**Kick-off: benchtop 96-channel pipetting workstation**

Routine labs still fill 96-well plates with hand pipettes, which is slow and uneven. We want a benchtop workstation that fills or empties all 96 wells at once, with two labware positions. It will be a premium instrument, built at 200 a year.

**Liquid handling**
- 5–200 µL per channel, set in steps no coarser than 0.1 µL; 200 µL drawn within 2 s.
- A 1000 µL head will follow. The user changes heads without tools.
- Full vertical stroke within 5 s.

**What it must fit**
- Labware to ANSI/SLAS 1 and 4: 127.76 × 85.48 mm foot, 9 mm well pitch.
- Bought 200 µL tips, 52 mm long, with 5.5 mm mouths that narrow by about 0.1 mm in diameter per mm. Fitted tips must reach within 3 mm of the labware's seat.
- Racks up to 120 mm tall must pass under tips that hang 90 mm below the head.
- An 8-inch tablet, 118 × 205 × 8 mm, charged in place.
- Mains 100–240 V by a C14 inlet, 100 W.

**Loads and safety**
- Head and labware position must take 400 N of tip pressing.
- A hand under the moving head may be pressed with 150 N at most.
- Opening a guard stops all powered motion.
- Anything the operator shifts between steps moves with 20 N or less and finds its place by itself.
- Spilled reagent on the front must not reach the electronics.

**Bench**
- Standing room 600 mm wide and 400 mm deep, without the cord; nothing may sweep more than 850 mm of width.
- It stands under a shelf at 800 mm, also during a head change.
- Two people lift it: 35 kg at most.

We are a precision machining shop. There is money for one large dedicated mould, and two fitters build each machine with hand tools.

---

## What tips and bench ask for

400 N over 96 tips leaves 4.2 N for each, so the tip joint must seal gently. A soft ring does that: a 3.5 × 1 mm silicone O-ring sits 3.5 mm inside the mouth, where the bore is 5.18 mm. It is squeezed by 16% and should take about 3 N a tip, 288 N in all (estimate, to be tested). The steel around it only guides.

A fitted tip hangs 52 − 10 = 42 mm below its nozzle. Nozzle ends at 310 mm above the bench and a 180 mm stroke bring the tip ends down to 88 mm, 2 mm above the nest floor at 86 mm. At the top, tips that hang 90 mm leave 310 − 90 − 86 = 134 mm for a rack.

## Main choices

| Question | Chosen | Rejected | Why it loses |
|---|---|---|---|
| Reaching two plates | stage slid by hand | head that travels sideways | a second powered guide would carry some 9 kg and the 400 N, high above the bench |
| Stage rails | on the stage, blocks on the base | rails on the base | they need 84 + 42 + 190 = 316 mm; the base is 242 mm wide |
| Piston | 3 mm | 4 mm or 2 mm | 4 mm gives 0.13 µL a step; 2 mm needs 64 mm of stroke |
| Piston seal | O-ring fixed in the block | seals on the pistons | 96 cylinders would need sealing-quality bores |
| Limit on pinching | carriage hangs loose on its nut | motor torque limit alone | the rotor's inertia still arrives through the screw |
| Column | plate with two ribs | plate alone | about 30 times less stiff |

The nests are 190 mm apart. The head's guard is 92 mm to its side and a reservoir 74.5 mm, so 23.5 mm remain between them.

## Ninety-six equal strokes

A 3 mm piston displaces 7.07 µL per mm, so 200 µL takes 28.3 mm. The drive has 33 mm, which also covers the 30.1 mm that 6.5 mm pistons would need for 1000 µL.

A 12 × 4 ball screw driven directly would give 0.02 mm, or 0.14 µL, per full step. A 2:1 toothed belt halves that to 0.07 µL. Seal friction is estimated at 400 N; the drive is rated at 800 N. At that force the screw needs 800 × 4 / (2π × 0.9) = 566 N mm, and the belt pulls 566 / 12.7 = 45 N.

The bores are 3.3 mm clearance holes. Each piston is sealed at the top in a 4.7 mm gland and guided by a floating polymer bush. Below zero, the piston plate pushes the ejector 7 mm down. Steps of 0.5 mm in the ejector strip the tips in three groups of 32.

## Seating tips without crushing a hand

The lift uses the same NEMA 23 motor and screw size, 1:1. At speed, 0.6 N m gives 2π × 0.6 × 0.9 / 0.004 = 848 N. That is enough for tips and far too much for a hand.

So the carriage only hangs on the nut, by four shoulder screws with 6 mm of float. When the head meets something, the nut sinks away and only the carriage's weight presses, about 92 N, or 135 N with the blow at 50 mm/s (estimates). A sensor trips after 2 mm; the remaining 4 mm give 80 ms to stop.

Seating tips has to use up that float deliberately, at 5 mm/s, at the chosen rack's height and while the user holds a key. The screw then adds 400 − 92 = 308 N, which takes 0.22 N m. A spring-applied 0.5 N m brake holds the weight, which asks 92 × 4 / 2π = 59 N mm.

## Carrying 400 N in front of the column

The load stands 110 mm ahead of the screw. Lift blocks 76 mm apart see 400 × 110 / 76 / 2 = 290 N each, against a rating of 11.4 kN.

Two 12 × 65 mm ribs give the column about 500,000 mm⁴; the windowed spine alone has about 16,000. With the carriage at tip height, the ribs' bending moves the nozzles by about 0.03 mm. Where the ribs' front screws enter the pocketed base plate, the stress is 400 × 84 / 3,030 = 11 MPa. Three times that at the edges of the holes is still far below the yield of 6061-T6, some 240 MPa.

On the stage, four blocks stand evenly round the head's axis and take 100 N each. At each nest a sprung ball drops into a vee with 30° flanks and draws the stage home.

## Changing heads bare-handed

The front cover slides up 50 mm, the skirt pulls out, and two eccentric handles free the head, which slides forward on hardened ledges. Disc springs clamp it with 2 × 290 = 580 N, more than the 400 N that lifts it. Two baulks in the skirt meet a handle that is up by more than 5°, so the skirt cannot go in and its switch keeps the stop loop open.

## Making two hundred a year

| Pieces | Material | Process | What that asks |
|---|---|---|---|
| Base shell | A356 | sand cast, seats milled | 2° draft, 5 mm walls |
| Base plate, stage, column frame, carriage, dock, head plates | 6061-T6 | milled from both sides | round pocket corners; edge holes in jigs |
| Column panel | 6061-T6 | laser | slots bevelled afterwards |
| Skirt, shroud, head casing | 5052-H32 | laser, bent | constant wall |
| Rear panel, tray, hatch | 5052-H32 | laser | flat |
| Front cover | ABS | moulded | the one large mould; side holes drilled |
| Pistons, 19,200 a year | 304 | headed, ground | simple headed pin |
| Nozzles, 19,200 a year | 303 | turned, socket broached | one axis |
| Ledges, release handles, stage stops | 420 | milled, hardened | wear faces |
| Stop post, tail block | C45 | sawn; milled | plain blocks |
| Piston pad, button seal | silicone | laser | flat sheet |

Motors, screws, rails, bearings, brake, supply, drivers, sensors and tablet are bought. Both axes share motor, bridge, bearing pair, cap, spacer and lock nut.

## Power, stop loop and moving leads

A 24 V, 4.5 A supply feeds a controller and two closed-loop drivers behind the spine. The stop button, cover switch and skirt switch lie in series with a relay coil. When it drops, drive power goes and the brake closes. An unbroken silicone sheet lies between button and switch.

Four 5 mm high-flex cables stand in arches over the column and roll at about 50 mm radius, ten diameters. Each has a plug at both ends.

## Building and servicing

Base, column, stage, dock, piston drive and head are built in that order, the head aside. Dowels locate the frame, with one of each pair in a slot so that hole distances may scatter. The stage blocks are tightened last, from below, once they have found their own place. Covers follow. The rear panel comes off with eight screws, and a slot in the tray lets the lift screw be greased.

## Check against the memo

| Target | Verdict |
|---|---|
| 5–200 µL | stroke met, 28.3 of 33 mm; accuracy to be tested |
| Steps of 0.1 µL | met in one direction, 0.07 µL; at each reversal the control must first take up the studs' 0.7 µL of play |
| 200 µL in 2 s; full stroke in 5 s | 1.4 s and 3.6 s at rated speed; acceleration to be tested |
| 1000 µL head later | stroke provided; head not yet designed |
| Tool-free head change | met: cover, skirt, handles and head all move by hand |
| Tip reach; 120 mm racks | met: 2 mm, with the carriage just touching its lower buffers; 134 mm |
| SLAS labware, tablet, C14 | nests of 128.3 × 86 mm clear the largest foot, 128.26 × 85.98 mm, if milled with no minus tolerance; tablet slot 8.5 mm deep for 8 mm; C14 fitted; whether 5 V 1 A charges a tablet in use is to be worked out |
| 400 N pressing | the sections worked out above hold; the rest of the load path and the flexing to be tested |
| 150 N on a hand | 135 N estimated, to be tested; missed while seating tips, up to 400 N |
| Guards stop motion | switches in the loop; to be tested |
| 20 N push | the plunger's force rises from 15 to 30 N over its stroke and is some 24 N where the ball leaves the flank: 24 × tan 30° = 14 N, or 17 N with a friction of 0.1 on the flanks; the rails' drag comes on top; to be tested |
| Spills | button sealed; under the stage the shell is open round the bearers, by 2 mm, and round the stop post: rims or seals must be added there, then to be tested |
| 600 × 400 mm; 850 mm sweep | met: 543 × 350 mm over the grips; 733 mm |
| 800 mm shelf | met, 723 mm with the cover up |
| 35 kg | specified at 32 kg, which the pieces add up to; to be weighed |
| 100 W | not shown: supply can give 108 W, and draws more than that; loads to be added up and the drivers' current limited to suit; to be tested |
| Premium cost | not costed |
| Two fitters, hand tools | order of assembly worked out; to be tried on the first machine |

One danger and one trade-off remain. The gap between head and rack is open, so tip seating relies on the held key and the height check. That is too little against 400 N, and the limit of 150 N is missed there: before release the gap needs a guard with its switch in the stop loop, which the model that follows does not yet have. It has to be worked out how this guard lets 120 mm racks pass sideways with the stage, and skirt and head come out forward, yet leaves a hand no way in while the head comes down; and how its switch is wired into the loop. The head's studs have 0.1 mm of play, worth 0.7 µL, which each stroke must take up in air.

design.py (build123d, millimetres) builds the pieces and their assembly, and ends with product, the parts list, where each made piece names the folder of its shop programs. Its other words: bodies: what moves as one, the first standing still; joins: how the copies of a body hold; joints: a tree, each at 0 in the pose drawn; stops: copies that meet at the end of a range; couples: gears, screws, belts and cables; followers: pushed along until they touch; springs: their two ends; cables: drawn only; order: each copy with the way it comes from, and how far; show: about six seconds of the product at work; bends: pressed aside as the other moves; carries: the load of its use; yearly: how many are made in a year; spec: the ratings, loads, sizes and flows of such a product; drives: what moves each axis; tools: tool points with their payload; unit: two parts of one bought reducer or screw. Part 1 of 6:

FILE: design.py
"""Benchtop 96-channel pipetting workstation: tall column, two-position hand stage, 5-200 uL head."""

import functools
import math

from build123d import *


UP, DOWN, LEFT, RIGHT, FRONT, BACK = (0, 0, 1), (0, 0, -1), (-1, 0, 0), (1, 0, 0), (0, -1, 0), (0, 1, 0)
ON_FLOOR, BELOW = (Align.CENTER, Align.CENTER, Align.MIN), (Align.CENTER, Align.CENTER, Align.MAX)


def both(size):
    return -size, size


def grid(firsts, seconds):
    return [(u, v) for u in firsts for v in seconds]


def row(count, pitch, middle=0):
    return [middle + (k - (count - 1) / 2) * pitch for k in range(count)]


def ring(diameter, angles, centre=(0, 0)):
    return [(centre[0] + diameter / 2 * math.cos(math.radians(a)), centre[1] + diameter / 2 * math.sin(math.radians(a))) for a in angles]


def shifted(points, du=0, dv=0):
    return [(u + du, v + dv) for u, v in points]


def on_cover(y, z):
    """Where a point of the leaning front cover lies on a side plate."""
    place = (COVER_AT * Pos(0, y, z)).position
    return place.Y, place.Z


def tan(degrees):
    return math.tan(math.radians(degrees))


# Metric screws: pitch, clearance hole, counterbore, depth of a blind thread
THREAD_PITCH = {2: 0.4, 2.5: 0.45, 3: 0.5, 4: 0.7, 5: 0.8, 6: 1, 8: 1.25}
CLEARANCE = {2.5: 2.9, 3: 3.4, 4: 4.5, 5: 5.5, 6: 6.6}
COUNTERBORE, COUNTERSINK = {3: 6.2, 4: 7.8, 5: 9.5}, {3: 6.72}
THREAD_DEPTH = {2: 5, 2.5: 5, 3: 7, 4: 9, 5: 11.5, 6: 12}
HEAD_ROOM = 0.3
LEAD_IN = 0.5
TIGHT = 0.02  # dowel holes are reamed so much under size where the dowel is pressed in
SLOT_RUN = 1  # of two dowels one stands in a slot, which is so much longer than the dowel is thick
CORNERS = (45, 135, 225, 315)

# Labware: ANSI/SLAS 1 footprint, ANSI/SLAS 4 well grid
WELL_PITCH = 9
CHANNELS = grid(row(12, WELL_PITCH), row(8, WELL_PITCH))
SLAS_L, SLAS_W, SLAS_R = 127.76, 85.48, 3.2

# Base shell
SHELL_W, SHELL_D, SHELL_R, SHELL_Y = 242, 350, 22, 44
SHELL_Z, SHELL_TOP, SHELL_DRAFT, SHELL_CHAMFER = 2, 64, 2, 3
SHELL_WALL, SHELL_ROOF = 5, 6
SLOPE_Y, SLOPE = -66, 8
RELIEF_W, RELIEF_TOP_W, RELIEF_Z, RELIEF_R = 194, 156, 13, 12
SHELL_SCREWS = grid(both(106), (0, 150))
BOSS_W, BOSS_PAD_D, BOSS_PAD_H, SHELL_WASHER_T = 16, 10, 1, 0.6  # toothed washers earth the shell
COLUMN_WINDOW, COLUMN_WINDOW_Y = (191, 112), 126.5
BUTTON_W, BUTTON_D, BUTTON_R, BUTTON_Y, BUTTON_PROUD = 24, 22, 4, -93, 1.5
BUTTON_SEAT_Z, BUTTON_RIM, BUTTON_RIM_T, BUTTON_PLAY, BUTTON_LIFT, BUTTON_TRAVEL = 51, 2.5, 1.5, 0.3, 0.8, 0.7
LIGHT_L, LIGHT_T, LIGHT_H, LIGHT_Y = 90, 2, 5, -118

# Base plate and feet
FOOT_D, FOOT_H, FOOT_WEB = 20, 15, 6
FEET = grid(both(96), (-75, 194))
BASE_W, BASE_D, BASE_R, BASE_T = 224, 332, 16, 15
BASE_Z = FOOT_H
BASE_TOP = BASE_Z + BASE_T
BASE_POCKETS = [((0, 176), (150, 52)), ((0, 96), (130, 44)), *[(centre, size) for x, y, size in (
    (62, 0, (64, 54)), (84, 52, (28, 36)), (80, -46, (36, 26)), (78, -101, (24, 28))) for centre in grid(both(x), [y])]]
BASE_POCKET_DEPTH = 11.5
BASE_FRONT = SHELL_Y - BASE_D / 2
HATCH_W, HATCH_D, HATCH_T, HATCH_R, HATCH_WINDOW = 124, 52, 3, 5, (94, 49)  # the button and its board come out downward
HATCH_SCREWS = grid(both(54), [BASE_FRONT + HATCH_D / 2])

# Stage and handles
STAGE_L, STAGE_W, STAGE_T, STAGE_R, STAGE_CHAMFER, STAGE_Z = 440, 132, 23, 12, 2, 66
NEST_PITCH, NEST_L, NEST_W, NEST_R, NEST_DEPTH = 190, 128.3, 86, 2, 3
STAGE_X = NEST_PITCH / 2
STAGE_TOP = STAGE_Z + STAGE_T
HANDLE_D, HANDLE_SPAN, HANDLE_REACH, HANDLE_BEND = 10, 96, 45, 15
GRIP_D, GRIP_L = 13, 66
HANDLE_SOCKET_D, HANDLE_SOCKET_L, HANDLE_SCREW_IN = 10.5, 22, 13  # the sockets take the scatter of the bent rod's span
HANDLE_SCREWS = grid(both(STAGE_L / 2 - HANDLE_SCREW_IN), both(HANDLE_SPAN / 2))

# Stage guide, stops and position sensors
STAGE_RAIL = dict(length=330, width=15, height=10, waist=12.6, pitch=40, holes=8, screw=3, hole=3.5, head=6, sink=4.5,
                  top=16, gap=4, block_w=32, block_l=42.1, steel_l=26.7, along=20, across=25, deep=4)
STAGE_RAIL_Y, STAGE_BLOCK_X = 45, 42
CHANNEL_L, CHANNEL_W, CHANNEL_DEPTH, CHANNEL_R = 344, 34, 10, 7
RAIL_SEAT_DEPTH = CHANNEL_DEPTH + 1
STAGE_RAIL_SCREWS = grid(row(STAGE_RAIL["holes"], STAGE_RAIL["pitch"]), both(STAGE_RAIL_Y))
STAGE_END_POCKET, STAGE_END_X, STAGE_END_DEPTH = (34, 70), 196, 18
BEARER_L, BEARER_W = 130, 36
BEARER_H = STAGE_Z + RAIL_SEAT_DEPTH - STAGE_RAIL["top"] - BASE_TOP
BEARER_WINDOW = (BEARER_L + 5, BEARER_W + 4)
BEARER_SCREW_X, BEARER_DOWEL_X, BEARER_SINK = 16, STAGE_BLOCK_X, 4.5
BEARER_BLOCK_SCREWS = grid([x + dx for x in both(STAGE_BLOCK_X) for dx in both(STAGE_RAIL["along"] / 2)], both(STAGE_RAIL["across"] / 2))
STAGE_BLOCK_SCREWS = [place for y in both(STAGE_RAIL_Y) for place in shifted(BEARER_BLOCK_SCREWS, 0, y)]
POST_L, POST_W, POST_SEAT, POST_SEAT_R, POST_TOP, POST_HOLE, POST_THREAD_L = 32, 16, 3, 4.5, 71.5, 40, 18
POST_SCREWS = grid(both(11), [0])
# At each nest a ball in the post drops into a vee in the stop: it draws the stage home from 1.8 away, and lets go at 15 N.
# The pad takes the blow of the arriving stage, some 150 N at 0.25 m/s; the stop's screws hold 750 N
INDEX_D, INDEX_L, INDEX_BALL, INDEX_STROKE, INDEX_PRELOAD = 8, 16, 4.5, 1.5, 0.2
PAD_W, PAD_H, PAD_L = 14, 5, 10
STOP_W, STOP_H, STOP_TONGUE_T, STOP_NOSE, STOP_RAMP, STOP_HEEL_L, STOP_ADJUST, STOP_SLOT_W = 16, 9, 3.5, 7, 1.5, 24, 2, 4.8
VEE_DEPTH, VEE_SLOPE = 1.3, 30
STOP_HEEL = POST_L / 2 + PAD_L
STOP_SCREW_X = row(2, 10, STOP_HEEL + STOP_HEEL_L / 2)
INDEX_BALL_Z = STAGE_Z + CHANNEL_DEPTH - STOP_TONGUE_T + VEE_DEPTH - INDEX_BALL / 2 / math.cos(math.radians(VEE_SLOPE))
STOP_CHANNEL = (CHANNEL_L, 18)
STOP_SCREWS = [(side * (STAGE_X + x), 0) for side in both(1) for x in STOP_SCREW_X]
MAGNET_D, MAGNET_T = 3, 2  # it gives the sensor its 35 mT only within 1.5 of the nest, where the vee has caught
HALL_D, HALL_L, HALL_X, HALL_Y, HALL_ACCESS_D = 6, 20, 22, 17, 10
HALLS = grid([HALL_X], both(HALL_Y))
STAGE_MAGNETS = [(HALL_X - STAGE_X, -HALL_Y), (HALL_X + STAGE_X, HALL_Y)]

# Column panel and side plates
HEIGHT, INNER_X, SIDE_T, SIDE_EDGE_R, SEAM = 673, 93, 10, 2, 0.3
PANEL_Y, PANEL_T, REAR_Y = 70, 3, 188
SLOT_X, SLOT_W, SLOT_BOTTOM, SLOT_BEVEL = 58, 13, 148, 1
SLOT_TOP = 506
BRUSH_W, BRUSH_T, BRUSH_L = 12, 1.5, 216
PANEL_SCREWS = grid(both(88.5), (133, 256, 480))
LEAN, ROOF_FALL, BROW_R = 4.5, 1.5, 17
CHIN_Y, CHIN_Z, CHIN_R, THROAT_Z, THROAT_R = -78.5, 405, 20, 383.5, 22
BROW_Y = CHIN_Y + (HEIGHT - CHIN_Z) * tan(LEAN)
REAR_TOP = HEIGHT - (REAR_Y - BROW_Y) * tan(ROOF_FALL)
PORT_Y, PORT_Z, PORT_W, PORT_H, PORT_R, PORT_DEPTH = 160, 116, 14, 34, 3.5, 2
PORT_SLOT_W, PORT_SLOT_H, PORT_SLOT_DEPTH = 7, 26, 5
SIDE_POCKET_DEPTH, SIDE_POCKET_R = 7.5, 9
SIDE_POCKETS = [(82, 136, 76, 392), (-24, 52, 412, 654), (60, 136, 400, 652), (144, 178, 140, 252), (144, 178, 298, 417), (144, 178, 463, 617)]
ROOF_AT = Pos(0, BROW_Y, HEIGHT) * Rot(-ROOF_FALL, 0, 0)
ROOF_T, ROOF_DROP, ROOF_TONGUE, ROOF_START, ROOF_L = 2, 1.5, 3, 29, 214
ROOF_GROOVE_W = 2.5
BLOCK_W, BLOCK_H, BLOCK_LEVELS, BLOCK_STAGGER, BLOCK_WEB = 16, 30, (95, 275, 440, 640), 9, 8
BLOCK_SCREW_Y = (14, 36)

# Front cover and tablet, measured along the cover's lean
COVER_Z, COVER_CURL_R, COVER_WRAP = 409, 11.5, 28
COVER_AT = Pos(0, CHIN_Y + (COVER_Z - CHIN_Z) * tan(LEAN), COVER_Z) * Rot(-LEAN, 0, 0)
COVER_H = (HEIGHT - COVER_Z) / math.cos(math.radians(LEAN))
COVER_X = INNER_X - SEAM
COVER_WALL, COVER_RAIL_W, COVER_RAIL_D, COVER_DRAFT, COVER_TRAVEL = 3, 8, 12, 1, 50
COVER_BOSS_H, COVER_RIB, COVER_FILLET = 9.6, 1.8, 1.5
COVER_RELIEF_D, COVER_EAR_D, COVER_RELIEF_Z = 4, 19, (45, 60, 190, 192)  # the sides are cut back where the shroud passes
COVER_PIN_D, COVER_PIN_L, COVER_PIN_OUT, COVER_PIN_Y, COVER_PIN_Z = 4, 12, 4, 7.5, (22, 198)
COVER_SLOT_W, COVER_SLOT_DEPTH, DIMPLE_D = 4.3, 4.5, 2
COVER_DETENT_Y, COVER_DETENT_Z = 14.5, COVER_PIN_Z[1]
LEAD_POCKET, LEAD_POCKET_AT = (66, 62), (37.5, 109)  # the tablet's lead loops in the left side plate
COVER_MAGNET_D, COVER_MAGNET_T, COVER_MAGNET_Z = 4, 2, 229  # over one end of the reed
REED_W, REED_L, REED_T, REED_PITCH, REED_Y, REED_Z = 14, 23, 6, 14, -32, 631
REED_SCREWS = shifted(grid([REED_Y], both(REED_PITCH / 2)), 0, REED_Z)
COVER_MAGNET_AT = (COVER_WALL + COVER_MAGNET_D / 2 + LEAD_IN - COVER_X, COVER_MAGNET_Z)
COVER_DIMPLES = [on_cover(COVER_DETENT_Y, COVER_DETENT_Z + z) for z in (0, COVER_TRAVEL)]
LIP_W, LIP_OUT, LIP_R, LIP_H, LIP_DIP, LIP_SHOULDER = 140, 11.5, 5, 43, 38.5, 34
LIP_DIP_W, LIP_EAR_X, LIP_EAR_R = 96, (56, 65), 3
LIP_DRAFT = 3  # of its top, where the mould's halves shut on each other over the tablet's slot
TABLET_W, TABLET_H, TABLET_T, TABLET_R, TABLET_Z = 118, 205, 8, 5, 27
SCREEN_BORDER, SCREEN_T, TABLET_KEY, TABLET_KEY_Z = 3.5, 0.5, (0.5, 2.5, 12), 139
USB_GRIP, USB_TONGUE = (12, 6.5, 14), (8.25, 2.4, 6.5)  # USB Type-C plug in the lip
INSERT_D, INSERT_L = 5, 8
PLUNGER_D, PLUNGER_L, PLUNGER_BALL, PLUNGER_STROKE = 4, 9, 2.5, 0.8

# Column frame
RIB_T, SPINE_Y, SPINE_T, SHOULDER, COLUMN_TOP = 12, 124, 14, 2, 513
RIB_Y = PANEL_Y + PANEL_T
SPINE_X = INNER_X - RIB_T
SPINE_BACK = SPINE_Y + SPINE_T
SPINE_MID = SPINE_Y + SPINE_T / 2
RIB_MID = INNER_X - RIB_T / 2
RIB_SCREW_Z = (55, 140, 230, 320, 400, 490)
RIB_END_Y, SPINE_END_X, SPINE_DOWEL_X = (84, 118), 55, 70
RIB_POCKET_Y, RIB_POCKET_W, RIB_POCKET_DEPTH, RIB_POCKETS = 103, 34, 8, [(62, 225), (237, 400)]
COLUMN_SCREWS = grid(both(RIB_MID), RIB_END_Y) + grid(both(SPINE_END_X), [SPINE_MID])
SPINE_WINDOWS = [(0, 54, 42, 128), (0, 38, 165, 315), (0, 38, 335, 485)] + [(x, 18, low, high) for x in both(56) for low, high in ((160, 280), (304, 444))]
CABLE_HOLE_D, CABLE_HOLE = 14, (-71, 462)
DOWEL_D, DOWEL_L = 5, 16
DOWEL_DEPTH = DOWEL_L / 2 + 2
SPINE_DOWELS = grid(both(SPINE_DOWEL_X), [SPINE_MID])
BEARER_DOWELS = grid(both(BEARER_DOWEL_X), both(STAGE_RAIL_Y))
BASE_DOWELS = SPINE_DOWELS + BEARER_DOWELS

# Lift guide and carriage
LIFT_TRAVEL, LIFT_OVERRUN = 180, 2
LIFT_RAIL = dict(length=340, width=15, height=15, waist=11, pitch=60, holes=6, screw=4, hole=4.5, head=7.5, sink=5.3,
                 top=28, gap=4.3, block_w=34, block_l=61.4, steel_l=39.4, along=26, across=26, deep=5)
LIFT_RAIL_X, LIFT_RAIL_Z = 33, 320
RAIL_SEAT_Y = SPINE_Y + SHOULDER
LIFT_RAIL_SCREWS = grid(both(LIFT_RAIL_X), row(LIFT_RAIL["holes"], LIFT_RAIL["pitch"], LIFT_RAIL_Z))
CARRIAGE_Z, CARRIAGE_H, CARRIAGE_T, CARRIAGE_GROOVE, CARRIAGE_WINDOW = 410, 140, 16, (28, 2), (22, 96)
CARRIAGE_BACK = RAIL_SEAT_Y - LIFT_RAIL["top"]
CARRIAGE_Y = CARRIAGE_BACK - CARRIAGE_T
CARRIAGE_MID = CARRIAGE_Y + CARRIAGE_T / 2
CARRIAGE_TOP = CARRIAGE_Z + CARRIAGE_H / 2
DATUM_X, DATUM_H = LIFT_RAIL_X + LIFT_RAIL["block_w"] / 2, 2  # a lip that lies against the right-hand blocks
LIFT_BLOCKS = grid(both(LIFT_RAIL_X), both(38))
CARRIAGE_SCREWS = [(x + dx, z + dz) for x, z in LIFT_BLOCKS for dx, dz in grid(both(LIFT_RAIL["across"] / 2), both(LIFT_RAIL["along"] / 2))]
ARM_T, ARM_H, ARM_FRONT = 10, 104, 58
CARRIAGE_X = SLOT_X - ARM_T / 2
ARM_SCREW_Z, ARM_DOWEL_Z, ARM_NOSE_Z, NOSE_DOWEL_Z = row(3, 38), both(12), row(3, 40), -28
EAR_Y, EAR_L, EAR_TOP, EAR_HOLE_D, EAR_HOLE_Z, EAR_BUSH_BORE = 73, 10, 80, 7, 74, 6  # the touch sensor's lead passes slot and brushes in a bush in the right arm's ear
PIN_D, PIN_L = 4, 12
PIN_DEPTH = PIN_L / 2 + 2
BRACKET_T, BRACKET_W, BRACKET_NECK, BRACKET_REACH, BRACKET_R = 16, 80, 42, 15, 4.5
BRACKET_SCREWS, BRACKET_DOWELS = grid(row(3, 18), [CARRIAGE_MID]), grid(both(32), [CARRIAGE_MID])
BUFFER_D, BUFFER_H, BUFFER_STUD = 15, 15, 8
BUFFERS = grid(both(32), [CARRIAGE_MID - 1])

# Screw drive that both axes share: NEMA 23 face, 12 x 4 ball screw, 7000 bearing pair
SCREW_D, SCREW_LEAD, JOURNAL_D, JOURNAL_L, JOURNAL_THREAD, SHAFT_D, SHAFT_FLAT = 12, 4, 10, 32, 12, 8, 3.5
NUT_D, NUT_L, NUT_FLANGE_D, NUT_FLANGE_T, NUT_FLATS, NUT_PCD = 24, 40, 40, 10, 30, 32
BEARING_D, BEARING_T, BEARING_RING_D, BEARING_RELIEF_D = 26, 8, 15.1, 21
HOUSING_T = 20
HOUSING_FLOOR = HOUSING_T - 2 * BEARING_T
CAP_D, CAP_T, CAP_PCD, CAP_LAND_D, CAP_LAND = 46, 5, 36, 25.8, 0.3
LOCK_NUT_FLATS, LOCK_NUT_D, LOCK_NUT_T = 16, 19, 8
SPACER_D, SPACER_L = 14.5, 5
MOTOR_S, MOTOR_L, MOTOR_PITCH, MOTOR_PILOT, MOTOR_PILOT_H, MOTOR_SHAFT_L, MOTOR_FRONT, MOTOR_REAR = 56.4, 56, 47.14, 38.1, 1.6, 21, 5, 14
ENCODER_D, ENCODER_H = 40, 10
MOTOR_SCREWS = grid(both(MOTOR_PITCH / 2), both(MOTOR_PITCH / 2))
BRIDGE_W, BRIDGE_D, BRIDGE_H, BRIDGE_SPAN, BRIDGE_ROOF, BRIDGE_HOLE = 79, 58, 54, 55, 8, 5.8
BRIDGE_SCREWS, BRIDGE_DOWELS = grid(both(33.5), both(12)), grid(both(33.5), [0])  # the piston drive's bridge has no dowels: it tightens the belt

# Lift drive
LIFT_SCREW_Y, LIFT_END_L = 110, 15
LIFT_SHOULDER_Z = COLUMN_TOP + HOUSING_FLOOR
TOP_WINDOW, TOP_WINDOW_AT = (30, 36), grid(both(60), [100])
COUPLING_D, COUPLING_L, COUPLING_Z, COUPLING_SCREW_Z = 20, 25, 36, (5, 20)
TAIL_W, TAIL_T, TAIL_FRONT, TAIL_SCREW_X = 2 * LIFT_RAIL_X + LIFT_RAIL["width"], 16, 80, 33  # it fits between the rails' shoulders
TAIL_TOP = CARRIAGE_Z - CARRIAGE_H / 2 - LIFT_TRAVEL - BUFFER_H
TAIL_Z = TAIL_TOP - TAIL_T
TAIL_SCREWS = grid(both(TAIL_SCREW_X), [TAIL_Z + TAIL_T / 2])
TAIL_BEARING_D, TAIL_BEARING_T, TAIL_RING_D, TAIL_HOLE, TAIL_FLOAT, TAIL_PRESS = 22, 7, 12.5, 18, 1.5, 0.005
BRAKE_D, BRAKE_L, BRAKE_BORE, BRAKE_DISC_D, BRAKE_DISC_T, BRAKE_HUB_D, BRAKE_HUB_L = 46, 25, 6, 30, 4, 10.5, 8
BRAKE_SCREWS = ring(40, (30, 150, 270))
KEY_W, KEY_L, KEY_SUNK = 2, 8, 1.2
FORK_L, FORK_W, FORK_BASE_T, FORK_PITCH, FORK_BODY, FORK_H, FORK_GAP = 25, 8, 3, 19, 12.5, 14, 5
FLAG_T, FLAG_W = 1.5, 8
LIFT_FORK = (-CARRIAGE_X - FLAG_T / 2, 494)
LIFT_FLAG_SCREW_Z = (58, 65)
# The carriage only hangs on its nut, by four shoulder screws. When the head meets anything, the nut sinks away below their heads:
# the head then presses with its weight alone, and after 2 mm the touch sensor loses the rim of the nut's flange
NUT_FLOAT, NUT_POCKET_Y, NUT_SCREW_D, NUT_SCREW_THREAD_L, NUT_SCREW_HEAD = 6, 94.5, 4, 7, (7, 3)
LIFT_NUT_Z, LIFT_NUT_SCREWS = CARRIAGE_TOP + BRACKET_T, ring(NUT_PCD, CORNERS, (0, LIFT_SCREW_Y))
TOUCH_D, TOUCH_L, TOUCH_PITCH, TOUCH_GAP, TOUCH_Y, TOUCH_Z = 5, 25, 0.5, 0.8, 105, LIFT_NUT_Z + NUT_FLANGE_T - 1.5
TOUCH_X = math.sqrt((NUT_FLANGE_D / 2) ** 2 - (LIFT_SCREW_Y - TOUCH_Y) ** 2) + TOUCH_GAP
LUG_L, LUG_W, LUG_H = 12, 10, 13

# Skirt, band and ledges
SKIRT_W, SKIRT_FRONT, SKIRT_BACK, SKIRT_R, BAND_Z, BAND_H = 184, -59, 68, 8, 361, 5.5
SKIRT_T, SKIRT_TOP, GLUE_LINE = 2, 452, 0.1
LEDGE_X, LEDGE_W, LEDGE_FRONT, LEDGE_L, LEDGE_Z, LEDGE_R = 66, 17, -52, 98, 354, 3
LEDGE_RELIEF_W, LEDGE_RELIEF_L, LEDGE_RELIEF_R = 11, 54, 4.5
LEDGE_HOLE_D, LEDGE_HOLE_DEPTH = 4.5, 5
DOCK_Z, DOCK_FRONT, DOCK_LEAD_IN, LEDGE_SCREW_X, LEDGE_SCREW_Y = 368, -42, 3, 76, both(34)
LEDGE_Y = LEDGE_FRONT + LEDGE_L / 2
TONGUE_H, TONGUE_IN, TONGUE_END, TONGUE_TAPER, SLIDE_PLAY, BAND_RIM = 10, 2, 36, 8, 0.3, 4.5
SKIRT_DETENT = (10, DOCK_Z + TONGUE_H / 2)  # two balls hold the skirt with 15 N

# Subminiature microswitch: with a plunger under the button, with a lever behind the skirt
SWITCH_L = 12.8  # case length
SWITCH_H = 6.5  # case height
SWITCH_T = 5.8  # case thickness
SWITCH_BELOW = 1.5  # mounting holes above the case's foot
SWITCH_PITCH = 6.5  # between the mounting holes
SWITCH_HOLE = 2  # mounting hole
SWITCH_PX = -1.5  # plunger from the middle, along x
SWITCH_PD = 1.6  # plunger diameter
SWITCH_TX = [-5.08, 0, 5.08]  # terminals along x
SWITCH_TERM_W = 1.2  # terminal width
SWITCH_TERM_L = 3.5  # terminal length
SWITCH_TERM_T = 0.5  # terminal thickness
SWITCH_EYE = 0  # hole in the terminal, 0 for none
SWITCH_FREE = 5.9  # actuator's top at rest, above the holes
SWITCH_HOLES, SWITCH_PIN_HOLE = grid(both(SWITCH_PITCH / 2), [0]), 1.4
SWITCH_HINGE, SWITCH_HINGE_D, SWITCH_LEVER, SWITCH_SLOPE, SWITCH_SWING = (-5.4, 5.3), 1.2, (10.8, 0.3, 3.2), 3.5, (-9, 1.5)
SKIRT_SWITCH_Y = TONGUE_END + SWITCH_HINGE[1] + SWITCH_LEVER[0] * math.sin(math.radians(SWITCH_SLOPE)) + SWITCH_LEVER[1] / 2
SKIRT_SWITCH_Z, SWITCH_POCKET = 376, (28, 16)
SKIRT_SWITCH_SCREWS = [(SKIRT_SWITCH_Y, SKIRT_SWITCH_Z + u) for u, _ in SWITCH_HOLES]

# Dock
DOCK_T, CHEEK_X = 12, 71
DOCK_Y = ARM_FRONT - DOCK_T
DOCK_X = CHEEK_X + DOCK_T
BACK_PLATE_Z = CARRIAGE_Z - ARM_H / 2
NOSE_SCREWS = shifted(grid(both(SLOT_X), ARM_NOSE_Z), 0, CARRIAGE_Z)
BACK_WINDOW, BACK_WINDOW_Z = (78, 112), 450
CHEEK_SCREW_Z, CHEEK_DOWEL_Z = (392, 432, 476, 504), (421, 515)
NOSE_DOWELS, NOSE_SLOT_L = grid(both(SLOT_X), [CARRIAGE_Z + NOSE_DOWEL_Z]), 5  # the left one stands in a slot
CHEEK_WINDOW, CHEEK_WINDOW_AT = (56, 72), (2, 468)
DECK_SCREW_Y, DECK_SCREW_X = (-30, 5, 36), 48
DECK_SCREWS = grid(both(CHEEK_X + DOCK_T / 2), DECK_SCREW_Y) + grid(both(DECK_SCREW_X), [DOCK_Y + DOCK_T / 2])
DECK_WINDOW, DECK_WINDOW_AT = (42, 20), grid(both(46), [-26])
DOCK_PIN_D, DOCK_PIN_COLLAR, DOCK_PIN_NOSE, DOCK_PIN_SHANK, DOCK_PIN_PLAY, PRESS = 5, 8, 6, 10, 0.3, 0.025
DOCK_PINS = grid(both(66), [374])
PIVOT_Y, PIVOT_Z, PIVOT_D, PIVOT_HEAD_D, PIVOT_HEAD_T, RUNNING_PLAY = -5, 392.5, 8, 12, 3, 0.05
PIVOT_THREAD, PIVOT_THREAD_L, PIVOT_RELIEF_D = 6, 7, 4.6
CAM_R, CAM_THROW, CAM_PAST_CENTRE, LEVER_L, LEVER_W, LEVER_T, LEVER_BLEND, LEVER_SWING = 7, 5, 10, 47, 8, 7.5, 4.5, 45
HOOK_W, HOOK_L, HOOK_PLAY, KNOB_D, KNOB_L, KNOB_STUD = 5, 16.5, 0.2, 14, 12, 7
LEVER_GAP, LEVER_PIN_ARM, KNOB_ARM = 0.1, 25, LEVER_L - LEVER_W / 2
LEVER_X = CHEEK_X - LEVER_GAP - LEVER_T
LEVER_PIN_ANGLE = math.degrees(math.asin((LEVER_W + PIN_D) / 2 / LEVER_PIN_ARM))
LEVER_PINS = ring(2 * LEVER_PIN_ARM, (180 + LEVER_PIN_ANGLE, 180 - LEVER_SWING - LEVER_PIN_ANGLE), (PIVOT_Y, PIVOT_Z))
# A ball in each cheek drops into a hole in the open lever, and holds it up with 55 N mm against the 7 of its weight
LEVER_DETENT_ARM, LEVER_DETENT_ANGLE, LEVER_DETENT_D = 8.5, -57.5, 1.9
LEVER_DETENT = ring(2 * LEVER_DETENT_ARM, [LEVER_DETENT_ANGLE - LEVER_SWING], (PIVOT_Y, PIVOT_Z))[0]
# Two baulks in the skirt pass just over the shut levers. A lever that is up by more than 5 degrees keeps the skirt out, and so the stop loop open
BAULK_T, BAULK_L, BAULK_H, BAULK_X, BAULK_Z = 6, 29, 30, 67, PIVOT_Z + LEVER_W
# The shroud is flush with the skirt, and its top stays inside the hood: no edge passes the hood's rim
SHROUD_Z, SHROUD_H, SHROUD_GAP = SKIRT_TOP + 1, 140, SKIRT_W / 2 - SKIRT_T - DOCK_X
SHROUD_SCREWS = grid((-34, 38), [463]) + [(-12, 513)]

# Head
HEAD_W, HEAD_D, HEAD_R, HEAD_Z, EJECTOR_T, EJECTOR_CHAMFER, NOZZLE_END_Z = 130, 80, 4, 327, 6, 0.8, 310
NOZZLE_D = 5.4
# Inside of the head
CASING_T, CASING_PLAY, CASING_RETURN, CASING_GAP = 1.5, 0.3, 18, 0.5
CASING_H = DOCK_Z - HEAD_Z - 2 * CASING_GAP
CASING_SCREWS = grid(both(55), [CASING_GAP + CASING_H / 2])
BODY_W, BODY_D, BODY_H = HEAD_W - 2 * (CASING_T + CASING_PLAY), HEAD_D - 2 * (CASING_T + CASING_PLAY), 53
WING_X = 70.8
# Each eccentric presses a sprung anvil down by 0.4, and so clamps its wing with 290 N; a knob takes 25 N
ANVILS, ANVIL_STEM_D, ANVIL_STEM_L, ANVIL_FLANGE_T, ANVIL_CROWN_D, ANVIL_CROWN_T = grid(both(65.5), [PIVOT_Y]), 4, 8, 1.5, 5.6, 1
DISC_D, DISC_BORE, DISC_ROOM_D, DISCS_FREE, ANVIL_STROKE = 8, 4.2, 8.2, 4, 0.7
HEAD_TOP = HEAD_Z + BODY_H
ANVIL_PRESSED = HEAD_TOP + ANVIL_CROWN_T - (PIVOT_Z - CAM_R - CAM_THROW * math.cos(math.radians(CAM_PAST_CENTRE)))
DISCS_Z, DISCS_L = HEAD_TOP - ANVIL_FLANGE_T - DISCS_FREE, DISCS_FREE - ANVIL_PRESSED
CYLINDER_D, PISTON_D, PISTON_L, PISTON_HEAD_D, PISTON_HEAD_T, PISTON_NECK_D = 3.3, 3, 57, 4.6, 1.5, 3.1
CORD, NOZZLE_GROOVE_D, NOZZLE_GROOVE_H = 1, 6.4, 0.8
PISTON_SEAL_D, SEAL_GROOVE_D, SEAL_GROOVE_H = 2.9, 4.7, 1.5  # squeezed by 15%; the thickest cord fills 75% of the gland
NOZZLE_THREAD, NOZZLE_THREAD_L, NOZZLE_BORE, NOZZLE_COLLAR_D, NOZZLE_COLLAR_T = 4, 5.5, 1.6, 7.4, 2
NOZZLE_RELIEF_D, NOZZLE_RELIEF_L, NOZZLE_KEY, NOZZLE_KEY_L, NOZZLE_PILOT_D = 3.1, 1.5, 2, 3, 1.9
# A soft ring seals 3.5 inside each tip, squeezed by 16%: 3 N a tip. The steel below it only guides, and is so slim that a tip
# falls once its mouth has passed the ring; the ejector takes the last row's mouths 1.5 past it
TIP_GROOVE_D, TIP_GROOVE_Z = 3.5, (5.8, 7.2)
NOZZLE_WAIST = [(4.1, 0), (4.6, 0.8), (4.6, 4.5), (4.9, 5.4), (4.9, TIP_GROOVE_Z[0]), *grid([TIP_GROOVE_D], TIP_GROOVE_Z), (4.9, TIP_GROOVE_Z[1]), (5.1, 8), (5.1, 9), (NOZZLE_D, 9.5)]
PLATE_W, PLATE_D, PLATE_R, SEAL_PLATE_T, PISTON_PLATE_T, CLAMP_T, PISTON_POCKET_D = 125, 75, 4, 6, 5, 7.5, 5.1
PISTON_PAD_T, PISTON_PROUD = 0.5, 0.1  # a rubber sheet presses every piston's head home
BUSH_D, BUSH_L, BUSH_PLAY, HEAD_EDGE_X = 5.5, 5, 0.1, 56.5
SEAL_SCREWS, SEAL_DOWELS, SEAL_DOWEL_D = grid(both(HEAD_EDGE_X), both(28)), [(-HEAD_EDGE_X, -16), (HEAD_EDGE_X, 16)], 3
CLAMP_SCREWS = grid(row(4, 4 * WELL_PITCH), both(3 * WELL_PITCH))
EJECT_TRAVEL, EJECT_GAP, ASPIRATE_TRAVEL = 7, 1, 33  # 28.3 gives 200 uL; a 1000 uL head with 6.5 mm pistons needs 30.1
PISTON_Z = HEAD_TOP + SEAL_PLATE_T + EJECT_TRAVEL + EJECT_GAP
PISTON_PAD_Z = PISTON_Z + PISTON_PLATE_T
CLAMP_Z = PISTON_PAD_Z + PISTON_PAD_T
CLAMP_TOP = CLAMP_Z + CLAMP_T
EJECT_RODS, EJECT_ROD_D, EJECT_HEAD_D, EJECT_HEAD_HOLE = grid(both(HEAD_EDGE_X), [0]), 5, 9, 9.4
EJECT_ROD_L = BODY_H + EJECT_TRAVEL
EJECT_HOLE_D, EJECT_RECESS_D, EJECT_STEPS = 6.2, 7.8, [(18, 0.5), (36, 1)]
EJECT_FIELD_X, EJECT_FIELD_D, EJECT_FIELD_R = 62, 75, 3.5
SPRING_D, SPRING_WIRE, SPRING_L, SPRING_FREE, SPRING_COILS, SPRING_BORE = 7.4, 0.8, 30, 38, 12, 8.2
SPRING_Z = HEAD_Z + EJECT_ROD_L - SPRING_L
STUDS, STUD_NECK_D, STUD_HEAD_D, STUD_HEAD_T, STUD_THREAD_L, STUD_PLAY = grid(both(3 * WELL_PITCH), [0]), 8, 12, 4, 7, 0.1
STUD_RELIEF_D, STUD_RELIEF_L, STUD_SLOT_W, STUD_SLOT_DEPTH = 3.9, 1.5, 1.5, 1.5
BOARD_T = 1.6
ID_BOARD, ID_Z, ID_SCREW_X, ID_PADS = (44, 10), 374, 18, row(4, 2.54, -7)
CONTACT_W, CONTACT_H, CONTACT_T, CONTACT_EARS, CONTACT_EAR_T = 14, 6, 5, 26, 1.5
CONTACT_X = sum(ID_PADS) / len(ID_PADS)
CONTACT_SCREWS = shifted(grid(both(10), [ID_Z]), CONTACT_X)

# Piston drive
DRIVE_W, DRIVE_D, DRIVE_T, DRIVE_R, DRIVE_HOLE = 112, 54, 10, 5, 16
DRIVE_FRONT, DRIVE_TAPER_L, DRIVE_TAPER = -32, 12, 1.5  # the forks' tapers draw the pistons of a docking head to their height
DRIVE_Z = CLAMP_TOP
TUBE_L = 33
PISTON_NUT_Z = DRIVE_Z + DRIVE_T + TUBE_L
DECK_Z = PISTON_NUT_Z + NUT_L + ASPIRATE_TRAVEL
DECK_TOP = DECK_Z + HOUSING_T
PISTON_SHOULDER_Z = DECK_Z + HOUSING_FLOOR
PISTON_THREAD_L, PISTON_END_L = PISTON_SHOULDER_Z - (DRIVE_Z + ASPIRATE_TRAVEL + 1), 26
GUIDES, GUIDE_D, GUIDE_SEAT, GUIDE_HOLE = grid(both(48), [0]), 10, 2.5, 10.5
GUIDE_Z = DRIVE_Z + DRIVE_T - GUIDE_SEAT
GUIDE_L = DECK_TOP + EJECT_TRAVEL + EJECT_GAP - GUIDE_Z
LINEAR_BUSH_D, LINEAR_BUSH_L, LINEAR_BUSH_SEAT, LINEAR_BUSH_BORE, STOP_WASHER_D, STOP_WASHER_T = 19, 29, 17, 19.03, 12, 1.6
BELT_PITCH, BELT_W, BELT_LAND, BELT_BACK, BELT_TOOTH, MOTOR_TEETH, SCREW_TEETH = 2, 6, 0.254, 0.376, 0.75, 20, 40
PISTON_MOTOR_Y, BELT_Z = 35.43, PISTON_SHOULDER_Z + 53.5  # belt of 66 teeth
PULLEY_HUB_L, PULLEY_FACE, PULLEY_FLANGE_T = 7, 7, 1
PULLEY_MID = PULLEY_HUB_L + PULLEY_FLANGE_T + PULLEY_FACE / 2
PISTON_FLAG_SCREW_Y, PISTON_FLAG_Y, PISTON_FLAG_TOP = (8, 15), 37, 460
PISTON_FORKS = [(-(DRIVE_W + FLAG_T) / 2, PISTON_FLAG_TOP + 30), ((DRIVE_W + FLAG_T) / 2, PISTON_FLAG_TOP)]

# Electrics
TRAY_W, TRAY_Z, TRAY_H, TRAY_T, TRAY_GAP = 128, 143, 365, 3, 4
TRAY_Y = SPINE_BACK + TRAY_GAP
TRAY_FACE = TRAY_Y + TRAY_T
TRAY_SCREWS = grid(both(57), (150, 292)) + grid(both(30), [502])
GREASE_SLOT, GREASE_SLOT_Z = (36, 10), 292  # the lift screw is greased through it, the rails through the column's slots
SUPPLY_L, SUPPLY_W, SUPPLY_H, SUPPLY_Z, SUPPLY_STEP, SUPPLY_TERMINALS = 129, 97, 30, 220, 17, row(7, 9.5)
SUPPLY_SCREWS, SUPPLY_THREAD_L = grid(both(38.5), both(52.5)), 4
DRIVER_W, DRIVER_L, DRIVER_H, DRIVER_FOOT, DRIVER_SCREW_Z = 56, 92, 22, 3, both(42)
DRIVERS, DRIVER_TERMINAL_X, DRIVER_TERMINAL_Y, DRIVER_TERMINAL_H = grid(both(30), [346]), 16, 41, 12
DRIVER_SCREWS = [(x, z + dz) for x, z in DRIVERS for dz in DRIVER_SCREW_Z]
STANDOFF_H, HATCH_STANDOFF_H, STANDOFF_STUD = 10, 20, 6
CONTROLLER, CONTROLLER_Z, CONTROLLER_SCREWS = (120, 90), 450, grid(both(55), both(40))
CONTROLLER_Y = TRAY_FACE + STANDOFF_H
POWER_TERMINALS = {"supply": (28, -38), "drivers": (-10, -38), "brake": (43, -38)}
DRIVER_SOCKETS, RADIO_AT = {"lift": (-30, -38), "piston": (9, -38)}, (0, 29)
SIGNAL_SOCKETS = {"cover": (54, 26), "lift home": (54, 11), "CAN": (54, -4), "tablet": (38, 26), "button": (-54, -19), "left nest": (-42, -4), "right nest": (-42, -19)}
TRUNK_SOCKETS = {"logic": (-36, 31), "stop": (-36, 20)}
# The two trunks end at a board on the drive deck, where the carriage's sensors plug in
CARRIAGE_BOARD, CARRIAGE_BOARD_XY, CARRIAGE_BOARD_SCREWS = (42, 38), (62, 39), grid(both(15.5), [-12])
CARRIAGE_TRUNKS = {"logic": (-10, 7), "stop": (-17, 7)}
CARRIAGE_SOCKETS = {"piston home": (-6, -11), "head": (-2, 6), "eject": (2, -11), "touch": (6, 6), "skirt": (15, 6)}
# On each board, sockets of one series and size have the same pins, so no lead fits where it would do harm
PLUG_SERIES = {"XH": dict(pitch=2.5, width=5.75, height=9.8, amperes=3), "PH": dict(pitch=2, width=4.5, height=8, amperes=2)}  # JST
PLUGS = {  # series, poles, the sockets that take it
    "Driver plug": ("XH", 8, list(DRIVER_SOCKETS)), "Logic trunk plug": ("XH", 7, ["logic"]), "Stop trunk plug": ("XH", 5, ["stop"]),
    "Button plug": ("XH", 4, ["button"]), "Head plug": ("XH", 4, ["head"]), "Switch plug": ("XH", 2, ["cover", "skirt"]),
    "Signal plug": ("XH", 3, ["lift home", "left nest", "right nest"]), "Carriage plug": ("XH", 3, ["piston home", "eject"]),
    "Touch plug": ("PH", 3, ["touch"]), "CAN plug": ("PH", 3, ["CAN"]), "Outlet plug": ("PH", 2, ["tablet"])}
PLUG_OF = {socket: name for name, (_, _, sockets) in PLUGS.items() for socket in sockets}
CLIP_T, CLIP = 1.2, dict(bore=6, width=9, tab=11, screw=3)
LOOP_CLIP, BRIDGE_CLIP_Z, RIB_CLIP_X, RIB_CLIP_Z = dict(bore=10, width=10, tab=13, screw=4), BRIDGE_H - BRIDGE_ROOF, 85, 503
# Clips in the left side plate's pockets and in the front cover keep the leads of tablet and cover switch out of the shroud's way
LEAD_CLIP = dict(bore=2.5, width=5, pad=12, pad_t=1, flare=10)
LEAD_CLIP_Y, TABLET_LEAD_Z, POCKET_CLIP_AT, COVER_CLIP_AT = (15, 98), 606, (-10, 560), (-78, 84)
TERMINAL_PITCH, TERMINAL_W, TERMINAL_H = 5.08, 8.5, 12
BUTTON_BOARD, BUTTON_BOARD_Y, BUTTON_BOARD_SCREWS = (88, 44), -99, grid(both(39), [-10]) + grid(both(20), [16])
BUTTON_BOARD_Z = BASE_Z + HATCH_T + HATCH_STANDOFF_H
BUTTON_SOCKET, LAMPS = (33, 14), grid(row(3, 28), [LIGHT_Y - BUTTON_BOARD_Y])
BUTTON_STEM_D, SWITCH_PINS = 6, [(x - SWITCH_PX, BUTTON_Y - BUTTON_BOARD_Y) for x in SWITCH_TX]
# An unbroken sheet between button and switch keeps spills out. A frame seats on the shell's boss, and squeezes the sheet's edge by 20%
BUTTON_BOSS, BUTTON_BOSS_R, BUTTON_BOSS_Z = (54, 42), 8, BUTTON_BOARD_Z + BOARD_T + SWITCH_BELOW + SWITCH_FREE
BUTTON_WELL = (BUTTON_W + 2 * (BUTTON_RIM + LEAD_IN), BUTTON_D + 2 * (BUTTON_RIM + LEAD_IN), BUTTON_R + BUTTON_RIM + LEAD_IN)
MEMBRANE_T, MEMBRANE_SEAT, MEMBRANE_LAND = 0.5, 0.4, 3
SEAL_FRAME, SEAL_FRAME_T, SEAL_FRAME_SCREWS = (52, 40, 7), 2, grid(both(22), both(12))
REAR_T = 1.5
REAR_FACE = REAR_Y - REAR_T
BLOCK_L = REAR_FACE - SPINE_BACK
BLOCK_X = INNER_X - BLOCK_W / 2
BLOCK_SCREWS = grid([SPINE_BACK + y for y in BLOCK_SCREW_Y], BLOCK_LEVELS)
BLOCK_ANCHORS = [(side * BLOCK_X, z - side * BLOCK_STAGGER) for side in both(1) for z in BLOCK_LEVELS if z < COLUMN_TOP]
REAR_SCREWS = [(side * BLOCK_X, z + side * BLOCK_STAGGER) for side in both(1) for z in BLOCK_LEVELS]
INLET_AT, INLET_CUT, INLET_FLANGE, INLET_DEPTH = (42, 102), (27.5, 47.5), (31, 51.5, 3), 24  # IEC 60320 C14
CAN_AT, CAN_SOCKET_D, CAN_FLANGE_D, CAN_DEPTH = (-46, 102), 12, 16, 16
EARTH_AT, FRAME_EARTH_AT, BASE_EARTH_AT, EARTH_WASHER_T, EARTH_TAG_T = (10, 122), (-45, 100), (-30, 146), 0.5, 0.8
MAINS_CLIP_AT, PANEL_CLIP_AT = (58, 115), (-6, 80)
# The radio's antenna looks out through a plastic window, which is wider than half a wave at 2.4 GHz
WINDOW_W, WINDOW_H, WINDOW_R, WINDOW_LAP, WINDOW_T, WINDOW_Z = 100, 70, 8, 8, 1.5, CONTROLLER_Z + RADIO_AT[1] + 6
VENT_L, VENT_W = 36, 3
VENTS = grid(row(3, 44), row(8, 9, 245) + row(8, 9, 580))  # well above the supply's terminals

# Tip rack and reservoir
RACK_L, RACK_W, RACK_R, RACK_H, RACK_BAND_H, RACK_DECK_H = 144, 102, 4, 44, 15, 9
RACK_DECK_L, RACK_DECK_W = 128, 86
RACK_CATCH, RACK_CATCH_Z, RACK_HINGE, RACK_HINGE_X = (1.2, 26, 1.5), 12.5, (10, 3, 3), 63
TIP_COLLAR_D, TIP_COLLAR_H = 7.4, 13
TIP_L, TIP_D, TIP_END_D, TIP_WALL, TIP_BELLY, TIP_SEAT, TIP_MOUTH, TIP_TAPER = 52, 5.4, 1.2, 0.35, (4.8, -15), 10, 5.52, 0.096
TROUGH_L, TROUGH_W, TROUGH_H, TROUGH_END, TROUGH_FLANGE, REAGENT_H = 146, 102, 33, 7, 1.5, 9.5
LABWARE_WALL, LABWARE_FOOT_H = 1.5, NEST_DEPTH + 0.3
NEST_Z = STAGE_TOP - NEST_DEPTH
RACK_TOP = NEST_Z + LABWARE_FOOT_H + RACK_H + RACK_BAND_H + RACK_DECK_H


def seats(way, level, points):
    """Places on a face across one axis, for holes or screws that go in along way."""
    axis = [abs(c) for c in way].index(1)
    return [Plane((*p[:axis], level, *p[axis:]), z_dir=-Vector(way)).location for p in points]


def from_both_sides(level, points):
    return seats(RIGHT, -level, points) + seats(LEFT, level, points)


def bored(places, diameter, depth, lead_in=0):
    with Locations(*places):
        Cylinder(diameter / 2, depth, align=BELOW, mode=Mode.SUBTRACT)
        if lead_in:
            Cone(diameter / 2, diameter / 2 + lead_in, lead_in, align=BELOW, mode=Mode.SUBTRACT)

def tapped(places, size, depth=None):
    depth = depth or THREAD_DEPTH[size]
    bored(places, size, depth)
    bored(places, size - THREAD_PITCH[size], depth + 2 * THREAD_PITCH[size])


def counterbored(places, size, through, sink=None):
    bored(places, CLEARANCE[size], through)
    bored(places, COUNTERBORE[size], sink or size + HEAD_ROOM)


def countersunk(places, size, through):
    bored(places, CLEARANCE[size], through, (COUNTERSINK[size] - CLEARANCE[size]) / 2)


def hole_and_slot(way, level, dowels, diameter, depth, lead_in=0):
    """Seats for two dowels that are fast in the mating piece: a slot that points to the second, and a hole for the second."""
    slot, hole = seats(way, level, dowels)
    with BuildSketch(Plane(slot.position, x_dir=hole.position - slot.position, z_dir=way)) as outline:
        SlotOverall(diameter + SLOT_RUN, diameter + TIGHT)
    extrude(outline.sketch, depth, mode=Mode.SUBTRACT)
    bored([hole], diameter, depth, lead_in)


def corner(sketch, *points):
    return [sketch.vertices().sort_by_distance((*p, 0))[0] for p in points]


def fork_screws(forks):
    return [(x + dx, z) for x, z in forks for dx in both(FORK_PITCH / 2)]


def round_well(by):
    """Width, depth and radius of an outline that runs round the button's well."""
    width, depth, radius = BUTTON_WELL
    return width + 2 * by, depth + 2 * by, radius + by


def slope_z(y):
    return SHELL_TOP + (y - SLOPE_Y) * tan(SLOPE)


# Base

def shell_form(wall=0, roof=0):
    """The drafted body of the base with its sloping front; with wall and roof, the room inside it."""
    with BuildPart() as form:
        with BuildSketch(Plane.XY.offset(SHELL_Z)):
            with Locations((0, SHELL_Y)):
                RectangleRounded(SHELL_W - 2 * wall, SHELL_D - 2 * wall, SHELL_R - wall)
        extrude(amount=SHELL_TOP - SHELL_Z - roof, taper=SHELL_DRAFT)
        split(bisect_by=Plane((0, SLOPE_Y, SHELL_TOP - roof), z_dir=(0, -tan(SLOPE), 1)), keep=Keep.BOTTOM)
        crown = [edge for edge in form.edges() if edge.bounding_box().min.Z > SHELL_TOP / 2
                 and not (edge.geom_type == GeomType.LINE and abs(edge.center().X) < 1 and abs(edge.center().Y - SLOPE_Y) < 1)]
        chamfer(crown, SHELL_CHAMFER)
    return form.part


@functools.cache
def shell_casting():
    front = SHELL_Y - SHELL_D / 2
    with BuildPart() as room:
        add(shell_form(SHELL_WALL, SHELL_ROOF))
        with BuildSketch(Plane.XY.offset(BASE_TOP + BOSS_PAD_H)):
            with Locations(*[(x + math.copysign(BOSS_W, x), y) for x, y in SHELL_SCREWS]):
                SlotOverall(3 * BOSS_W, BOSS_W)
        extrude(amount=SHELL_TOP - BASE_TOP, taper=-SHELL_DRAFT, mode=Mode.SUBTRACT)
        with BuildSketch(Plane.XY.offset(BUTTON_BOSS_Z)):
            with Locations((0, BUTTON_Y)):
                RectangleRounded(*BUTTON_BOSS, BUTTON_BOSS_R)
        extrude(amount=SHELL_TOP - BUTTON_BOSS_Z, taper=-SHELL_DRAFT, mode=Mode.SUBTRACT)
    with BuildPart() as casting:
        add(shell_form())
        with BuildSketch(Plane.XZ.offset(-front)) as relief:
            Polygon((-RELIEF_W / 2, SHELL_Z), (RELIEF_W / 2, SHELL_Z), (RELIEF_TOP_W / 2, RELIEF_Z), (-RELIEF_TOP_W / 2, RELIEF_Z), align=None)
            fillet(relief.vertices().group_by(Axis.Y)[-1], RELIEF_R)
        extrude(amount=2 * SHELL_WALL, both=True, mode=Mode.SUBTRACT)
        extrude(Pos(0, SHELL_CHAMFER, 0) * relief.sketch, SHELL_CHAMFER, dir=FRONT, taper=-45, mode=Mode.SUBTRACT)  # chamfer of its edge
        add(room.part, mode=Mode.SUBTRACT)
        with Locations(*[(x, y, BASE_TOP) for x, y in SHELL_SCREWS]):
            Cone(BOSS_PAD_D / 2, BOSS_PAD_D / 2 + BOSS_PAD_H * tan(SHELL_DRAFT), BOSS_PAD_H, align=ON_FLOOR)
        with BuildSketch(Plane.XY.offset(SHELL_TOP - SHELL_ROOF - SHELL_CHAMFER)):
            with Locations((0, COLUMN_WINDOW_Y)):
                RectangleRounded(*COLUMN_WINDOW, SHELL_CHAMFER)
            with Locations(*grid([0], both(STAGE_RAIL_Y))):
                RectangleRounded(*BEARER_WINDOW, SHELL_CHAMFER)
        extrude(amount=2 * SHELL_ROOF, taper=-SHELL_DRAFT, mode=Mode.SUBTRACT)
    return casting.part


def make_base_shell():
    with BuildPart() as shell:
        add(shell_casting())
        with BuildSketch(Plane.XY.offset(SHELL_Z)):  # chamfer of the lower edge
            with Locations((0, SHELL_Y)):
                RectangleRounded(SHELL_W - 2 * SHELL_CHAMFER, SHELL_D - 2 * SHELL_CHAMFER, SHELL_R - SHELL_CHAMFER)
        extrude(amount=SHELL_TOP, taper=-45, mode=Mode.INTERSECT)
        with BuildSketch(Plane.XY.offset(SHELL_TOP)):
            with Locations((0, BUTTON_Y)):
                RectangleRounded(BUTTON_W + 2 * BUTTON_PLAY, BUTTON_D + 2 * BUTTON_PLAY, BUTTON_R + BUTTON_PLAY)
            with Locations((0, LIGHT_Y)):
                SlotCenterToCenter(LIGHT_L, LIGHT_T + 2 * GLUE_LINE)
        extrude(amount=BUTTON_SEAT_Z - SHELL_TOP - 2, mode=Mode.SUBTRACT)
        for outline, depth in ((BUTTON_WELL, BUTTON_SEAT_Z - BUTTON_BOSS_Z), (round_well(MEMBRANE_LAND + SEAM), MEMBRANE_SEAT)):
            with BuildSketch(Plane.XY.offset(BUTTON_BOSS_Z)):
                with Locations((0, BUTTON_Y)):
                    RectangleRounded(*outline)
            extrude(amount=depth, mode=Mode.SUBTRACT)
        tapped(seats(UP, BUTTON_BOSS_Z, shifted(SEAL_FRAME_SCREWS, 0, BUTTON_Y)), 3)
        bored(seats(DOWN, SHELL_TOP, [(0, 0)]), POST_HOLE, SHELL_ROOF)
        bored(seats(DOWN, SHELL_TOP, HALLS), HALL_D, SHELL_ROOF)
        tapped(seats(UP, BASE_TOP, SHELL_SCREWS), 5)
    return shell.part


def make_base_plate():
    with BuildPart() as plate:
        with BuildSketch():
            with Locations((0, SHELL_Y)):
                RectangleRounded(BASE_W, BASE_D, BASE_R)
        extrude(amount=BASE_T)
        with BuildSketch():
            for centre, size in BASE_POCKETS:
                with Locations(centre):
                    RectangleRounded(*size, SIDE_POCKET_R)
        extrude(amount=BASE_POCKET_DEPTH, mode=Mode.SUBTRACT)
        for (width, depth), height in ((HATCH_WINDOW, BASE_T), ((HATCH_W + 2 * SEAM, HATCH_D + SEAM), HATCH_T)):
            with BuildSketch():
                with Locations((0, BASE_FRONT)):
                    RectangleRounded(width, 2 * depth, HATCH_R)
            extrude(amount=height, mode=Mode.SUBTRACT)
        bored(seats(UP, 0, HATCH_SCREWS), 3, BASE_T)
        bored(seats(UP, 0, FEET + [BASE_EARTH_AT]), 4, BASE_T)
        bored(seats(UP, 0, STAGE_BLOCK_SCREWS + [(0, 0)]), CLEARANCE[6], BASE_T)  # ways to the stage's blocks and its ball plunger
        bored(seats(UP, 0, HALLS), HALL_ACCESS_D, BASE_T)
        bored(seats(UP, 0, SHELL_SCREWS + POST_SCREWS), CLEARANCE[5], BASE_T)
        bored(seats(UP, 0, COLUMN_SCREWS + grid(both(BEARER_SCREW_X), both(STAGE_RAIL_Y))), CLEARANCE[6], BASE_T)
        bored(seats(UP, 0, BEARER_DOWELS), DOWEL_D - TIGHT, BASE_T)
        hole_and_slot(DOWN, BASE_T, SPINE_DOWELS, DOWEL_D, DOWEL_DEPTH, LEAD_IN)
        with BuildSketch(Plane.XY.offset(BASE_T)):  # seat of the stop post
            RectangleRounded(POST_L + 2 * POST_SEAT_R, POST_W + GLUE_LINE, POST_SEAT_R)
        extrude(amount=-POST_SEAT, mode=Mode.SUBTRACT)
    return plate.part


def make_hatch():
    with BuildPart() as hatch:
        with BuildSketch():
            with Locations((0, BASE_FRONT + HATCH_D / 2)):
                RectangleRounded(HATCH_W, HATCH_D, HATCH_R)
        extrude(amount=HATCH_T)
        bored(seats(UP, 0, HATCH_SCREWS), CLEARANCE[3], HATCH_T)
        bored(seats(UP, 0, shifted(BUTTON_BOARD_SCREWS, 0, BUTTON_BOARD_Y)), 3, HATCH_T)
    return hatch.part


def make_button():
    """It stands on the sheet over the switch; its rim, at z = 0, stays clear of the shell."""
    top = slope_z(BUTTON_Y) + BUTTON_PROUD - BUTTON_SEAT_Z + BUTTON_LIFT
    stem = BUTTON_SEAT_Z - BUTTON_LIFT - BUTTON_BOSS_Z - MEMBRANE_T
    with BuildPart() as button:
        with BuildSketch():
            RectangleRounded(BUTTON_W, BUTTON_D, BUTTON_R)
        extrude(amount=2 * top)
        split(bisect_by=Plane((0, 0, top), z_dir=(0, -tan(SLOPE), 1)), keep=Keep.BOTTOM)
        fillet(button.faces().sort_by(Axis.Z)[-1].edges(), 1)
        with BuildSketch():
            RectangleRounded(BUTTON_W + 2 * BUTTON_RIM, BUTTON_D + 2 * BUTTON_RIM, BUTTON_R + BUTTON_RIM)
        extrude(amount=-BUTTON_RIM_T)
        Cylinder(BUTTON_STEM_D / 2, stem, align=BELOW)
    return button.part


def make_button_seal():
    with BuildPart() as seal:
        with BuildSketch():
            RectangleRounded(*round_well(MEMBRANE_LAND))
        extrude(amount=MEMBRANE_T)
    return seal.part


def make_seal_frame():
    with BuildPart() as frame:
        with BuildSketch():
            RectangleRounded(*SEAL_FRAME)
            RectangleRounded(*BUTTON_WELL, mode=Mode.SUBTRACT)
        extrude(amount=SEAL_FRAME_T)
        bored(seats(UP, 0, SEAL_FRAME_SCREWS), CLEARANCE[3], SEAL_FRAME_T)
    return frame.part


def make_light_strip():
    with BuildPart() as strip:
        with BuildSketch():
            Rectangle(LIGHT_L, LIGHT_H)
        extrude(amount=LIGHT_T)
    return strip.part


# Stage

def make_stage_bearer():
    with BuildPart() as bearer:
        with BuildSketch():
            RectangleRounded(BEARER_L, BEARER_W, SHELL_CHAMFER)
        extrude(amount=BEARER_H)
        counterbored(seats(UP, 0, BEARER_BLOCK_SCREWS), 3, BEARER_H, BEARER_SINK)
        tapped(seats(UP, 0, grid(both(BEARER_SCREW_X), [0])), 6)
        hole_and_slot(UP, 0, grid(both(BEARER_DOWEL_X), [0]), DOWEL_D, DOWEL_DEPTH)
    return bearer.part
